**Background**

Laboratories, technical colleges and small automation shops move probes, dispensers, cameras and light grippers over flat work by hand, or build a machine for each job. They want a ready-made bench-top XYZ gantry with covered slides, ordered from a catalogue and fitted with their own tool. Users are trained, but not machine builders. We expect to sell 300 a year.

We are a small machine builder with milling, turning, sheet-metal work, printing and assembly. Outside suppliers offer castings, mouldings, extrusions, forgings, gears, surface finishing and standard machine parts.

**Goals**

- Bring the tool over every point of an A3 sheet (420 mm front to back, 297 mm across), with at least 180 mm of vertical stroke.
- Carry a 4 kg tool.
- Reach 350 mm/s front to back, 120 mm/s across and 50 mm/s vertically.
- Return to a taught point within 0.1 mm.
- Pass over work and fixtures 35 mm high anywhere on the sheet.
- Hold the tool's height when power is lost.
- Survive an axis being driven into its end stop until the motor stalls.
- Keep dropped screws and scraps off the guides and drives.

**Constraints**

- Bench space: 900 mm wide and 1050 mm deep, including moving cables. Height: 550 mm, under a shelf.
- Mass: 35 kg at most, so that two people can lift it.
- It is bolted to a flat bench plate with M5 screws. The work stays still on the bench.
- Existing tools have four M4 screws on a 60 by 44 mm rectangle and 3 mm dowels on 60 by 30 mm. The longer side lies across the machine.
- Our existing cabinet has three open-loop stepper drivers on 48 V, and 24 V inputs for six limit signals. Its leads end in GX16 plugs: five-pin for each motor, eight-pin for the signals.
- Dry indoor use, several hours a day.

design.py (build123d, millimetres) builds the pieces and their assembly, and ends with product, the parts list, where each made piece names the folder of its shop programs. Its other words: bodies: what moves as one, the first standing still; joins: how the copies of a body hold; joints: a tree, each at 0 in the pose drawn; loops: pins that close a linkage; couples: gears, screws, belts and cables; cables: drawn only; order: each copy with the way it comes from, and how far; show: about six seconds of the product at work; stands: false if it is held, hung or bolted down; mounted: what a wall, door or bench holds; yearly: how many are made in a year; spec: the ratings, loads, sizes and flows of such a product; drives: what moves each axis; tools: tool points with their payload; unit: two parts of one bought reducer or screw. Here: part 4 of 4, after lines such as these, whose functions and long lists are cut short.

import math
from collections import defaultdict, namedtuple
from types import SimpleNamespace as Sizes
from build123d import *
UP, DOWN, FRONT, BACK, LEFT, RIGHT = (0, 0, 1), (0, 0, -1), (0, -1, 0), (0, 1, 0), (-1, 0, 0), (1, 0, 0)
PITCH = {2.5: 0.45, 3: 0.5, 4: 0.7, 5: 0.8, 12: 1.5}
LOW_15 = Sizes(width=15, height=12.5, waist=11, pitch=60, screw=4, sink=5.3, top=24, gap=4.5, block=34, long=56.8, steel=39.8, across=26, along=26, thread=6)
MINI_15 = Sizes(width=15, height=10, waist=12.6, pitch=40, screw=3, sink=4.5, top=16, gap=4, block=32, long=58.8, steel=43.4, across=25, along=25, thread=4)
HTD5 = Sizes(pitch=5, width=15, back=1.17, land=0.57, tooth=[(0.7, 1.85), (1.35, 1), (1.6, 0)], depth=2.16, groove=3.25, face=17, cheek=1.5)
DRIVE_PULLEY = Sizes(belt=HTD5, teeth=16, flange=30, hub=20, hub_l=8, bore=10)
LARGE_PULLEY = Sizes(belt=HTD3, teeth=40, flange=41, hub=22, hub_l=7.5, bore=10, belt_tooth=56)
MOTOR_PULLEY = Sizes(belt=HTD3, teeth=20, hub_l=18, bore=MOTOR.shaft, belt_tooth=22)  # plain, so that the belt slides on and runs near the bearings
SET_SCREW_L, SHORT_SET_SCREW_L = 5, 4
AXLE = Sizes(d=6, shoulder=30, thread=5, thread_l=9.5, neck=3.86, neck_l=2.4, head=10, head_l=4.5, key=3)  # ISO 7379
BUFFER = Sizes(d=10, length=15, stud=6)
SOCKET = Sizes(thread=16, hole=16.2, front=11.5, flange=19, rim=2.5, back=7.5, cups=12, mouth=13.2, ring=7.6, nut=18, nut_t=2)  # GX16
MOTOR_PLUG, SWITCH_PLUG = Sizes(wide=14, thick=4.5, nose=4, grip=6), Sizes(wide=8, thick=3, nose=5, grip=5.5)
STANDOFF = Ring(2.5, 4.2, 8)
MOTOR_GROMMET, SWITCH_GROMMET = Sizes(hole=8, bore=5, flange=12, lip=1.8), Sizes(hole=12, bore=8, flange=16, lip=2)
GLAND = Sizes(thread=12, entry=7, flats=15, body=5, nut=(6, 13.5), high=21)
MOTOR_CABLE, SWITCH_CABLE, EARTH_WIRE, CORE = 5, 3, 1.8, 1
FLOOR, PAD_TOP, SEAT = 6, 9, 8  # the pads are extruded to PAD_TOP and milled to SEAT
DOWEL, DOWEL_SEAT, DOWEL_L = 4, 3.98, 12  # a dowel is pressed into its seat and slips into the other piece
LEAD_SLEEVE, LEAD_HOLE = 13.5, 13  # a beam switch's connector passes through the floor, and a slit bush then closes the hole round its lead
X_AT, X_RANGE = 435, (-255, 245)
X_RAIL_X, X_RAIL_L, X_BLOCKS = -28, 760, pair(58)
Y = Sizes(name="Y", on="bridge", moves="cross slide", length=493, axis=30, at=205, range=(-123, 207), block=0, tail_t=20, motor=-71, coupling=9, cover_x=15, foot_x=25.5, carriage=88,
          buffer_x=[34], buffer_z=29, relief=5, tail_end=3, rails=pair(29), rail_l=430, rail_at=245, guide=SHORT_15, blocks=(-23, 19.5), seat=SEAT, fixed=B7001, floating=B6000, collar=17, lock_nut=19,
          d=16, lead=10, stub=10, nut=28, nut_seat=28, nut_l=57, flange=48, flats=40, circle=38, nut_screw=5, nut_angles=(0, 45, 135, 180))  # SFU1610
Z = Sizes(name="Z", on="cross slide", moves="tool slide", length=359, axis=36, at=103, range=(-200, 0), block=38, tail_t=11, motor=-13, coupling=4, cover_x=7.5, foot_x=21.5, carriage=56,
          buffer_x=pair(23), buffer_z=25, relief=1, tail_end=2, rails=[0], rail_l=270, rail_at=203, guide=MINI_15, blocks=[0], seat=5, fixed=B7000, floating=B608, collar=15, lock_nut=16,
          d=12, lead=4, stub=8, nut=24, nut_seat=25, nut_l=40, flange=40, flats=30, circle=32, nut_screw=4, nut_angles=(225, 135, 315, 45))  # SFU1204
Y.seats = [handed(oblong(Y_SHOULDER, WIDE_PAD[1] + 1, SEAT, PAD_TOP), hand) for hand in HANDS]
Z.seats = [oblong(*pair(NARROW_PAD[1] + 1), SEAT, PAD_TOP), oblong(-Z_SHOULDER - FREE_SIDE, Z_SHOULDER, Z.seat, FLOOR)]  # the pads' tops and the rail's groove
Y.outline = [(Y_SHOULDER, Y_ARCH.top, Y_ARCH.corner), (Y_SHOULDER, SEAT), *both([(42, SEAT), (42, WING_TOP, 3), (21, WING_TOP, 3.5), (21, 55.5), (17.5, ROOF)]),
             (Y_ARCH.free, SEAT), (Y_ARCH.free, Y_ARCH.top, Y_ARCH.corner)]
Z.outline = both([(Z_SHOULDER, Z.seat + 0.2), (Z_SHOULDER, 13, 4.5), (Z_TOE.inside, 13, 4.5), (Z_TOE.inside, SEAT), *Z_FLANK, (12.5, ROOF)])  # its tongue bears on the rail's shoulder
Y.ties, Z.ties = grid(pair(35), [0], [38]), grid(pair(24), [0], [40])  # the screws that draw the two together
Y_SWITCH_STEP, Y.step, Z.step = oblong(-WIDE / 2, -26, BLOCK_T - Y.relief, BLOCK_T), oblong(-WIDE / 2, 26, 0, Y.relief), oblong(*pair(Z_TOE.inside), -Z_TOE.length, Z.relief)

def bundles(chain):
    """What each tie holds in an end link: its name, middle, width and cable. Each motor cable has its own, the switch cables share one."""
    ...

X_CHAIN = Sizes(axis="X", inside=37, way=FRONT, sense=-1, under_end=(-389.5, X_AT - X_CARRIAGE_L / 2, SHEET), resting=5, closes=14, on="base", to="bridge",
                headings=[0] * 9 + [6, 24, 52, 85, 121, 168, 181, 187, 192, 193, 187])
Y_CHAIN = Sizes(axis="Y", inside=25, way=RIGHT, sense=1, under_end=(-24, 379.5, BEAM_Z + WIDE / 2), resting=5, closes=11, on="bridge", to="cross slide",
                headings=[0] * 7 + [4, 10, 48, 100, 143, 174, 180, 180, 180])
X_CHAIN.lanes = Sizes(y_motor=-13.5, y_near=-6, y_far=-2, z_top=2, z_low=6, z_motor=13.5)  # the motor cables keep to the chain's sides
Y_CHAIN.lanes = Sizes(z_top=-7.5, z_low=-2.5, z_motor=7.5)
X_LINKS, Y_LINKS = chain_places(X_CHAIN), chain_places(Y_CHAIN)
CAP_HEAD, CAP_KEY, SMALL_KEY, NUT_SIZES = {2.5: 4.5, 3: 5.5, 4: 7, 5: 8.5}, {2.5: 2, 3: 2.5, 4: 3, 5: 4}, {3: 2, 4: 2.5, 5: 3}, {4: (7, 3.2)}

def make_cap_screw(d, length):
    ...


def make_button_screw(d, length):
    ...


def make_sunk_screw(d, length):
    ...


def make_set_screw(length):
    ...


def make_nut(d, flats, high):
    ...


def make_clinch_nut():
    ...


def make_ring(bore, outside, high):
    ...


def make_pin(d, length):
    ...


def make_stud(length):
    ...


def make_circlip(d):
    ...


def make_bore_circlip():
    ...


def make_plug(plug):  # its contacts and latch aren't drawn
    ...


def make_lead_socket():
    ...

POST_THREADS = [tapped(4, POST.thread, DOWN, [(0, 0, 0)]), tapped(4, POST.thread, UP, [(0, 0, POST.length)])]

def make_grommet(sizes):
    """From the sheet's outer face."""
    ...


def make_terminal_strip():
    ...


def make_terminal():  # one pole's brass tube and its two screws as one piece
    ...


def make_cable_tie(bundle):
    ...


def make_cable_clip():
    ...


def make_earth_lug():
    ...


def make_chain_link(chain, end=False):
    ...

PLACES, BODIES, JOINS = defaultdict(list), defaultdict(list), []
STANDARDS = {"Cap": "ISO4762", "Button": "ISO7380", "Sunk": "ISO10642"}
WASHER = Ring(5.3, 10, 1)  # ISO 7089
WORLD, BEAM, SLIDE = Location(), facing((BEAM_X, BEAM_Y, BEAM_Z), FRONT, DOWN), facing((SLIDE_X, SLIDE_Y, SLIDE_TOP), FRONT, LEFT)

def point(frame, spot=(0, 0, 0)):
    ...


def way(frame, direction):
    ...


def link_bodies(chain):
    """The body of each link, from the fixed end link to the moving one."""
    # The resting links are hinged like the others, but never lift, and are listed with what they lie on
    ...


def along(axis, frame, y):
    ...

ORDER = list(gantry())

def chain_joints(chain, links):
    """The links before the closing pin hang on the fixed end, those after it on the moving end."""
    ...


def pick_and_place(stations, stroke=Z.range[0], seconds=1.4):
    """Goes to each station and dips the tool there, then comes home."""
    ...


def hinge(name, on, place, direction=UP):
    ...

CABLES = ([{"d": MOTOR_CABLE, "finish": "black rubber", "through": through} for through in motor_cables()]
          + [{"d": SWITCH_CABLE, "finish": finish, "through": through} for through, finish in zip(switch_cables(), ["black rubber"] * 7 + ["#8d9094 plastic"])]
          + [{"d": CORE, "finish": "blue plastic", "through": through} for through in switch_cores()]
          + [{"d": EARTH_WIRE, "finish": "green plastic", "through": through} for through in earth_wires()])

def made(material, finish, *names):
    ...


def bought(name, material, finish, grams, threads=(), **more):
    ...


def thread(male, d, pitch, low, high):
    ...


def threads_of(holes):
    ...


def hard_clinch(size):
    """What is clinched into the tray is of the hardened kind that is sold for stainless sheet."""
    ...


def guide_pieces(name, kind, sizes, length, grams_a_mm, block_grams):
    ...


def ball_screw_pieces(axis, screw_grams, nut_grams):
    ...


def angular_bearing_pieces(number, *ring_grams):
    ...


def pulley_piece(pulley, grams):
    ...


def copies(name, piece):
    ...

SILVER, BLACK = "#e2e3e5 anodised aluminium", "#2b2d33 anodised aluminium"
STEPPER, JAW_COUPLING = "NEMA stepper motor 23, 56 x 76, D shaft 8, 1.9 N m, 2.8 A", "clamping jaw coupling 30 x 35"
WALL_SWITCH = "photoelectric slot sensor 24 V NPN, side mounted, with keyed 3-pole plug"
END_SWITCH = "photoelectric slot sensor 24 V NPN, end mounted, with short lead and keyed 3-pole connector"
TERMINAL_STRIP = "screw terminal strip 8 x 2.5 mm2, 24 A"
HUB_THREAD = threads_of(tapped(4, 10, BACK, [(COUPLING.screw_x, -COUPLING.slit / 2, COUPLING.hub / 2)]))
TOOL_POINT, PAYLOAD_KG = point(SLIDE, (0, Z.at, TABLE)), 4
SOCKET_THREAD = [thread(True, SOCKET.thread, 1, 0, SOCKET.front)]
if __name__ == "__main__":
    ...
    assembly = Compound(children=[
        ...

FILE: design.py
        *copies("Lead plug", make_plug(SWITCH_PLUG)),  # Lead plug
        *copies("Lead socket", make_lead_socket()),  # Lead socket
        *copies("Motor grommet", make_grommet(MOTOR_GROMMET)),  # Motor grommet
        *copies("Switch grommet", make_grommet(SWITCH_GROMMET)),  # Switch grommet
        *copies("Terminal strip", make_terminal_strip()),  # Terminal strip
        *copies("Terminal", make_terminal()),  # Terminal
        *copies("Standoff", make_ring(*STANDOFF)),  # Standoff
        *copies("Lead sleeve", make_ring(SWITCH_CABLE, LEAD_SLEEVE, SEAT)),  # Lead sleeve
        *copies("Motor cable tie", make_cable_tie(bundles(X_CHAIN)[0])),  # Motor cable tie
        *copies("X switch cable tie", make_cable_tie(bundles(X_CHAIN)[-1])),  # X switch cable tie
        *copies("Y switch cable tie", make_cable_tie(bundles(Y_CHAIN)[-1])),  # Y switch cable tie
        *copies("Earth lug", make_earth_lug()),  # Earth lug
        *copies("Cable clip", make_cable_clip()),  # Cable clip
        *copies("X chain link", make_chain_link(X_CHAIN)),  # X chain link
        *copies("X chain end", make_chain_link(X_CHAIN, end=True)),  # X chain end
        *copies("Y chain link", make_chain_link(Y_CHAIN)),  # Y chain link
        *copies("Y chain end", make_chain_link(Y_CHAIN, end=True)),  # Y chain end
        *copies("Circlip 8", make_circlip(8)),  # Circlip 8
        *copies("Circlip 10", make_circlip(10)),  # Circlip 10
        *copies("Bore circlip", make_bore_circlip()),  # Bore circlip
        *copies("Button screw M3x6", make_button_screw(3, 6)),  # Button screw M3x6
        *copies("Button screw M3x8", make_button_screw(3, 8)),  # Button screw M3x8
        *copies("Button screw M4x8", make_button_screw(4, 8)),  # Button screw M4x8
        *copies("Button screw M4x16", make_button_screw(4, 16)),  # Button screw M4x16
        *copies("Cap screw M2.5x12", make_cap_screw(2.5, 12)),  # Cap screw M2.5x12
        *copies("Cap screw M3x6", make_cap_screw(3, 6)),  # Cap screw M3x6
        *copies("Cap screw M3x10", make_cap_screw(3, 10)),  # Cap screw M3x10
        *copies("Cap screw M3x12", make_cap_screw(3, 12)),  # Cap screw M3x12
        *copies("Cap screw M3x16", make_cap_screw(3, 16)),  # Cap screw M3x16
        *copies("Cap screw M3x20", make_cap_screw(3, 20)),  # Cap screw M3x20
        *copies("Cap screw M3x25", make_cap_screw(3, 25)),  # Cap screw M3x25
        *copies("Cap screw M4x12", make_cap_screw(4, 12)),  # Cap screw M4x12
        *copies("Cap screw M4x14", make_cap_screw(4, 14)),  # Cap screw M4x14
        *copies("Cap screw M4x16", make_cap_screw(4, 16)),  # Cap screw M4x16
        *copies("Cap screw M4x50", make_cap_screw(4, 50)),  # Cap screw M4x50
        *copies("Cap screw M5x12", make_cap_screw(5, 12)),  # Cap screw M5x12
        *copies("Cap screw M5x16", make_cap_screw(5, 16)),  # Cap screw M5x16
        *copies("Cap screw M5x18", make_cap_screw(5, 18)),  # Cap screw M5x18
        *copies("Cap screw M5x25", make_cap_screw(5, 25)),  # Cap screw M5x25
        *copies("Cap screw M5x70", make_cap_screw(5, 70)),  # Cap screw M5x70
        *copies("Sunk screw M3x8", make_sunk_screw(3, 8)),  # Sunk screw M3x8
        *copies("Sunk screw M4x12", make_sunk_screw(4, 12)),  # Sunk screw M4x12
        *copies("Sunk screw M4x16", make_sunk_screw(4, 16)),  # Sunk screw M4x16
        *copies("Sunk screw M5x16", make_sunk_screw(5, 16)),  # Sunk screw M5x16
        *copies("Post screw", make_cap_screw(4, 10)),  # Post screw
        *copies("Set screw M4x4", make_set_screw(SHORT_SET_SCREW_L)),  # Set screw M4x4
        *copies("Set screw M4x5", make_set_screw(SET_SCREW_L)),  # Set screw M4x5
        *copies("Lock screw", make_set_screw(SHORT_SET_SCREW_L)),  # Lock screw
        *copies("Nut M4", make_nut(4, *NUT_SIZES[4])),  # Nut M4
        *copies("Clinch nut", make_clinch_nut()),  # Clinch nut
        *copies("Washer M5", make_ring(*WASHER)),  # Washer M5
        *copies("Stud M4x8", make_stud(8)),  # Stud M4x8
        *copies("Stud M4x10", make_stud(10)),  # Stud M4x10
        *copies("Stud M4x12", make_stud(12)),  # Stud M4x12
        *copies("Dowel", make_pin(DOWEL, DOWEL_L)),  # Dowel
    ])

product = {
    "name": "XYZ gantry of semi-enclosed slide modules",
    "yearly": 300,
    "pieces": {
        **made("aluminium 6063-T6", SILVER, "X profile", "Y profile", "Z profile", "X cover", "Y cover", "Z cover"),
        **made("aluminium 6061-T6", BLACK, "Left front plate", "Right front plate", "Left rear plate", "Right rear plate", "Cover block", "Idler fork",
               "Pulley housing", "Reduction case", "X carriage", "Belt clamp", "Left foot", "Right foot", "Left upright", "Right upright", "Gusset", "Y fixed block",
               "Y floating block", "Z fixed block", "Z floating block", "Retainer", "Y carriage", "Z carriage", "Y motor plate", "Y end plate", "Coupling housing", "Adapter",
               "Z motor plate", "Pinion block"),
        **made("aluminium 5052-H32", BLACK, "Case lid", "Housing lid", "Z end cap", "Pulley lid"),
        **made("stainless steel 304", "stainless steel", "Chain tray", "Tray lid", "X chain bracket", "Y chain bracket", "X flag", "Y flag", "Z flag", "Beam hood"),
        **made("steel C45", "blackened steel", "Left drive shaft", "Right drive shaft", "Cross shaft", "Y collar", "Z collar", "Pinion shaft"),
        "Stepper motor": bought(STEPPER, "laminated steel", "black paint", 1041),
        "Motor shaft": bought(STEPPER, "stainless steel 303", "steel", 9.4),
        "Motor plug": bought(STEPPER, "PA66", "black plastic", 1.6),
        **guide_pieces("X", "low", LOW_15, X_RAIL_L, 1.25, 150),
        **guide_pieces("Y", "standard two-block miniature", Y.guide, Y.rail_l, 1.06, 59),
        **guide_pieces("Z", "miniature", MINI_15, Z.rail_l, 1.06, 92),
        **ball_screw_pieces(Y, 705, 241),
        **ball_screw_pieces(Z, 265, 137),
        **{f"Bearing {number} {ring} ring": {"bought": f"BEARING {number}"} for number in (688, 608, 6000) for ring in ("inner", "outer")},
        **angular_bearing_pieces(7000, 6, 13),
        **angular_bearing_pieces(7001, 7, 15),
        "Coupling hub 8": bought(JAW_COUPLING, "aluminium 6061-T6", "aluminium", 22, HUB_THREAD),
        "Coupling hub 10": bought(JAW_COUPLING, "aluminium 6061-T6", "aluminium", 21, HUB_THREAD),
        "Coupling spider": bought(JAW_COUPLING, "TPU", "red plastic", 4),
        "Drive pulley": pulley_piece(DRIVE_PULLEY, 26),
        "Large pulley": pulley_piece(LARGE_PULLEY, 55),
        "Motor pulley": pulley_piece(MOTOR_PULLEY, 14),
        "Idler pulley": bought("toothed idler pulley HTD 5M, 16 teeth, 15 wide", "aluminium 6061-T6", "#c9b440 anodised aluminium", 16),
        "X belt": bought("steel cord timing belt HTD 5M, 15 wide, nylon faced, cut to 1600", "rubber", "#1d6b4b plastic", 80, flexible=True),
        "Reduction belt": bought("timing belt HTD 201-3M-15", "rubber", "black rubber", 8, flexible=True),
        "Idler pin": bought("shoulder screw 6 x 30, M5, ISO 7379, 12.9", "alloy steel 12.9", "blackened steel", 10.4, [thread(True, AXLE.thread, PITCH[AXLE.thread], -AXLE.neck_l, -AXLE.thread_l)]),
        "Idler bush": bought("flanged composite bush 6 x 8 x 8, flange 12", "mild steel strip with sintered bronze and PTFE lining", "tin-plated steel", 1.79),
        "Buffer": bought("polyurethane stop buffer 10 x 15, 90 Shore A, with M4 stud", "TPU", "black rubber", 3, [thread(True, 4, PITCH[4], 0, -BUFFER.stud)]),  # its stud is steel
        "Buffer post": bought("brass hexagon standoff M4 x 60, 7 across flats, tapped at both ends", "brass", "brass", 20, threads_of(POST_THREADS)),
        "Wall switch": bought(WALL_SWITCH, "PC", "#4a2a2c plastic", 3),
        "Switch plug": bought(WALL_SWITCH, "PA66", "black plastic", 0.7),
        "End switch": bought(END_SWITCH, "PC", "#4a2a2c plastic", 2),
        "Lead socket": bought(END_SWITCH, "PA66", "black plastic", 0.9),
        "Lead plug": bought(END_SWITCH, "PA66", "black plastic", 0.7),
        "Terminal strip": bought(TERMINAL_STRIP, "PA6", "white plastic", 7),
        "Terminal": bought(TERMINAL_STRIP, "brass", "brass", 1.34),
        "Standoff": hard_clinch(f"STANDOFF M{STANDOFF.bore}x{STANDOFF.width}"),
        "Motor grommet": bought("rubber grommet for an 8 mm hole, 8 x 5, 1.5 mm panel", "rubber", "black rubber", 0.5, flexible=True),
        "Switch grommet": bought("rubber grommet for a 12 mm hole, 12 x 8, 1.5 mm panel", "rubber", "black rubber", 0.91, flexible=True),
        "Motor socket": bought("GX aviation connector, 16 mm panel socket, 5 pins, 125 V, 5 A", "zinc", "nickel", 12, SOCKET_THREAD),
        "Switch socket": bought("GX aviation connector, 16 mm panel socket, 8 pins, 125 V, 5 A", "zinc", "nickel", 12, SOCKET_THREAD),
        "Socket nut": bought("panel nut M16x1, as sold with the GX16", "brass C360", "nickel", 1.4, [thread(False, SOCKET.thread, 1, 0, SOCKET.nut_t)]),
        "Gland": bought("nylon cable gland M12 x 1.5 for 3.5 to 7 mm, without lock nut", "PA6", "black plastic", 3.9, [thread(True, GLAND.thread, PITCH[GLAND.thread], 0, -GLAND.entry)]),
        "Lead sleeve": bought("slit silicone cable bush 3 x 13.5 x 8", "silicone", "black rubber", 1.2),
        "Earth lug": bought("bare ring terminal M4 for 2.5 mm2", "copper", "tin", 1.2),
        "Cable clip": bought("nylon P-clip 3 mm, 10 wide, M4, black", "PA6", "black plastic", 0.5, flexible=True),
        **{name: bought("cable tie 2.5 x 100, nylon, 80 N", "PA66", "black plastic", 0.2, flexible=True) for name in PLACES if name.endswith("cable tie")},
        **{f"{chain.axis} chain {part}": bought(f"drag chain 18 x {chain.inside} with end links", "PA6-GF30", "#2e2f33 plastic", 15) for chain in (X_CHAIN, Y_CHAIN) for part in ("link", "end")},
        **{f"Circlip {d}": bought(f"external circlip DIN 471 {d}", "spring steel", "blackened steel", grams, flexible=True) for d, grams in ((8, 0.2), (10, 0.4))},
        "Bore circlip": bought("bore circlip DIN 472 26 x 1.2", "spring steel", "blackened steel", 1.6, flexible=True),
        # Screws are class 8.8 or better. They and the plain nuts are set with thread locker, which isn't listed as a join
        **{name: {"bought": f"{STANDARDS[name.split()[0]]} {name.split()[-1]}", "finish": "zinc steel"} for name in PLACES if name.split()[0] in STANDARDS},
        "Post screw": {"bought": "ISO4762 M4x10", "finish": "blackened steel"},
        **{f"Set screw M4x{length}": {"bought": f"ISO4026 M4x{length}"} for length in (SHORT_SET_SCREW_L, SET_SCREW_L)},
        "Lock screw": bought("brass-tipped set screw M4 x 4", "steel C45", "blackened steel", 0.25, [thread(True, 4, PITCH[4], 0, -SHORT_SET_SCREW_L)]),
        "Nut M4": {"bought": "ISO4032 M4"},
        "Clinch nut": hard_clinch("CLINCH M3"),
        "Washer M5": {"bought": "ISO7089 M5"},
        "Stud M4x8": hard_clinch("STUD M4x8"),
        **{f"Stud M4x{length}": {"bought": f"STUD M4x{length}"} for length in (10, 12)},
        "Dowel": {"bought": f"ISO2338 {DOWEL}x{DOWEL_L}"},
    },
    "bodies": dict(BODIES),
    "joins": JOINS,
    # The ranges are the controller's. Beyond each end a switch trips first, and then the carriage meets its buffer.
    "joints": [
        {"name": "X", "type": "slide", "on": "base", "moves": "bridge", "at": point(PLACES["X guide block"][0], (0, 0, LOW_15.height)), "axis": BACK, "range": X_RANGE},
        {"name": "Y", "type": "slide", "on": Y.on, "moves": Y.moves, "at": point(along(Y, BEAM, Y.at)), "axis": RIGHT, "range": Y.range},
        {"name": "Z", "type": "slide", "on": Z.on, "moves": Z.moves, "at": point(along(Z, SLIDE, Z.at)), "axis": UP, "range": Z.range},
        hinge("X shaft", "base", PLACES["Drive pulley"][0], DOWN),
        hinge("X rotor", "base", PLACES["Motor shaft"][0]),
        hinge("left idler", "base", PLACES["Idler pulley"][0], DOWN),
        hinge("right idler", "base", PLACES["Idler pulley"][1], DOWN),
        hinge("Y screw", Y.on, PLACES["Y ball screw"][0]),
        hinge("Z screw", Z.on, PLACES["Z ball screw"][0], DOWN),
        *chain_joints(X_CHAIN, X_LINKS),
        *chain_joints(Y_CHAIN, Y_LINKS),
    ],
    "loops": [{"between": link_bodies(chain)[chain.closes:][:2], "at": point(links[chain.closes + 1]), "axis": way(links[0], FRONT)}
              for chain, links in ((X_CHAIN, X_LINKS), (Y_CHAIN, Y_LINKS))],
    "couples": [
        # Each X belt is an open length whose ends are clamped to the carriage and travel with it; it is drawn as a closed loop that stays on the base
        *[{"follows": "X shaft", "drive": "X", "ratio": 360 / (DRIVE_PULLEY.teeth * HTD5.pitch), "between": [f"Drive pulley-{k}", f"X carriage-{k}"], "belt": f"X belt-{k}"} for k in (1, 2)],
        {"follows": "X rotor", "drive": "X shaft", "ratio": LARGE_PULLEY.teeth / MOTOR_PULLEY.teeth, "between": ["Motor pulley-1", "Large pulley-1"], "belt": "Reduction belt-1"},
        {"follows": "left idler", "drive": "X shaft", "ratio": 1, "between": ["Idler pulley-1", "Drive pulley-1"], "belt": "X belt-1"},
        {"follows": "right idler", "drive": "X shaft", "ratio": 1, "between": ["Idler pulley-2", "Drive pulley-2"], "belt": "X belt-2"},
        *[{"follows": f"{axis.name} screw", "drive": axis.name, "ratio": -360 / axis.lead, "between": [f"{axis.name} ball screw-1", f"{axis.name} ball nut-1"], "unit": True} for axis in (Y, Z)],
    ],
    # At 2.8 A a motor gives 0.6 N m at 900 rpm (Y) and 0.9 N m at 600 rpm (X, which needs 0.71), and stalls at 1.3 N m; the gearing passes on 90%.
    # Z's driver is set to 2.3 A: 0.49 N m running, and a stall at 1.06 N m, which is 1500 N.
    # Both strands of the reduction belt pull with up to 171 N. That puts 400 N on the pinion's nearer 6000 bearing (C = 4.6 kN), and nothing on the motor's shaft.
    "drives": [
        {"joint": "X", "by": ["Stepper motor-1", "Motor shaft-1"], "rated": 100, "peak": 180, "speed": 400},
        {"joint": "Y", "by": ["Stepper motor-2", "Motor shaft-2"], "rated": 340, "peak": 730, "speed": 150},
        {"joint": "Z", "by": ["Stepper motor-3", "Motor shaft-3"], "rated": 600, "peak": 1500, "speed": 60},
    ],
    # Z's one guide block bears 58 N m at rest: the rated thrust up to 69 in front of the tool's face, a stall up to 11. Pressing work belongs near that face.
    "tools": [{"on": "Z carriage-1", "at": TOOL_POINT, "payload_kg": PAYLOAD_KG}],

    # The cabinet holds the supplies, the controller, three stepper drivers and the stop button; its leads plug into the four GX16 sockets.
    # 48 V 7.3 A, from a 350 W supply through the contactor that the stop button drops: three 4.2 A drivers, each behind a 4 A fuse, set to 2.8 A for X and Y and 2.3 A for Z.
    #   X motor: 4 cores and earth, 0.34 mm2, from its keyed 5 A plug to the 5 A socket on the reduction case.
    #   Y motor: the same through the X chain, Z motor: the same through both chains, to the two 5 A sockets of the tray. Their earth pins go to its stud.
    #   No mains reaches the robot. The fifth pin of each motor's socket is on its frame, and the motor's screws bond that to its module through bare threads.
    # 24 V 1 A, from a 25 W supply behind a 0.5 A fuse: six slot switches of 15 mA, one at each end of each axis, each with a keyed plug and 3 cores of 0.14 mm2 to the terminal strip.
    #   Its outer poles take the six +24 V and the six 0 V cores, each lot in one 1 mm2 ferrule. Eight wires go on to the tray's 8 pin socket: the supply and the six limit inputs.
    #   The motors run open loop, without encoders or brakes.
    "cables": CABLES,
    "order": ORDER,
    "show": list(pick_and_place(list(zip(X_RANGE, Y.range[::-1])))),
    "spec": {"grams": 29000, "volts": 48,
             "loads": [{"on": "Z carriage-1", "newtons": 10 * PAYLOAD_KG, "way": DOWN, "at": TOOL_POINT}]},
    "stands": False,
    "mounted": ["X profile-1", "X profile-2"],  # ten M5 screws of the user's hold each to the bench, and aren't drawn
}
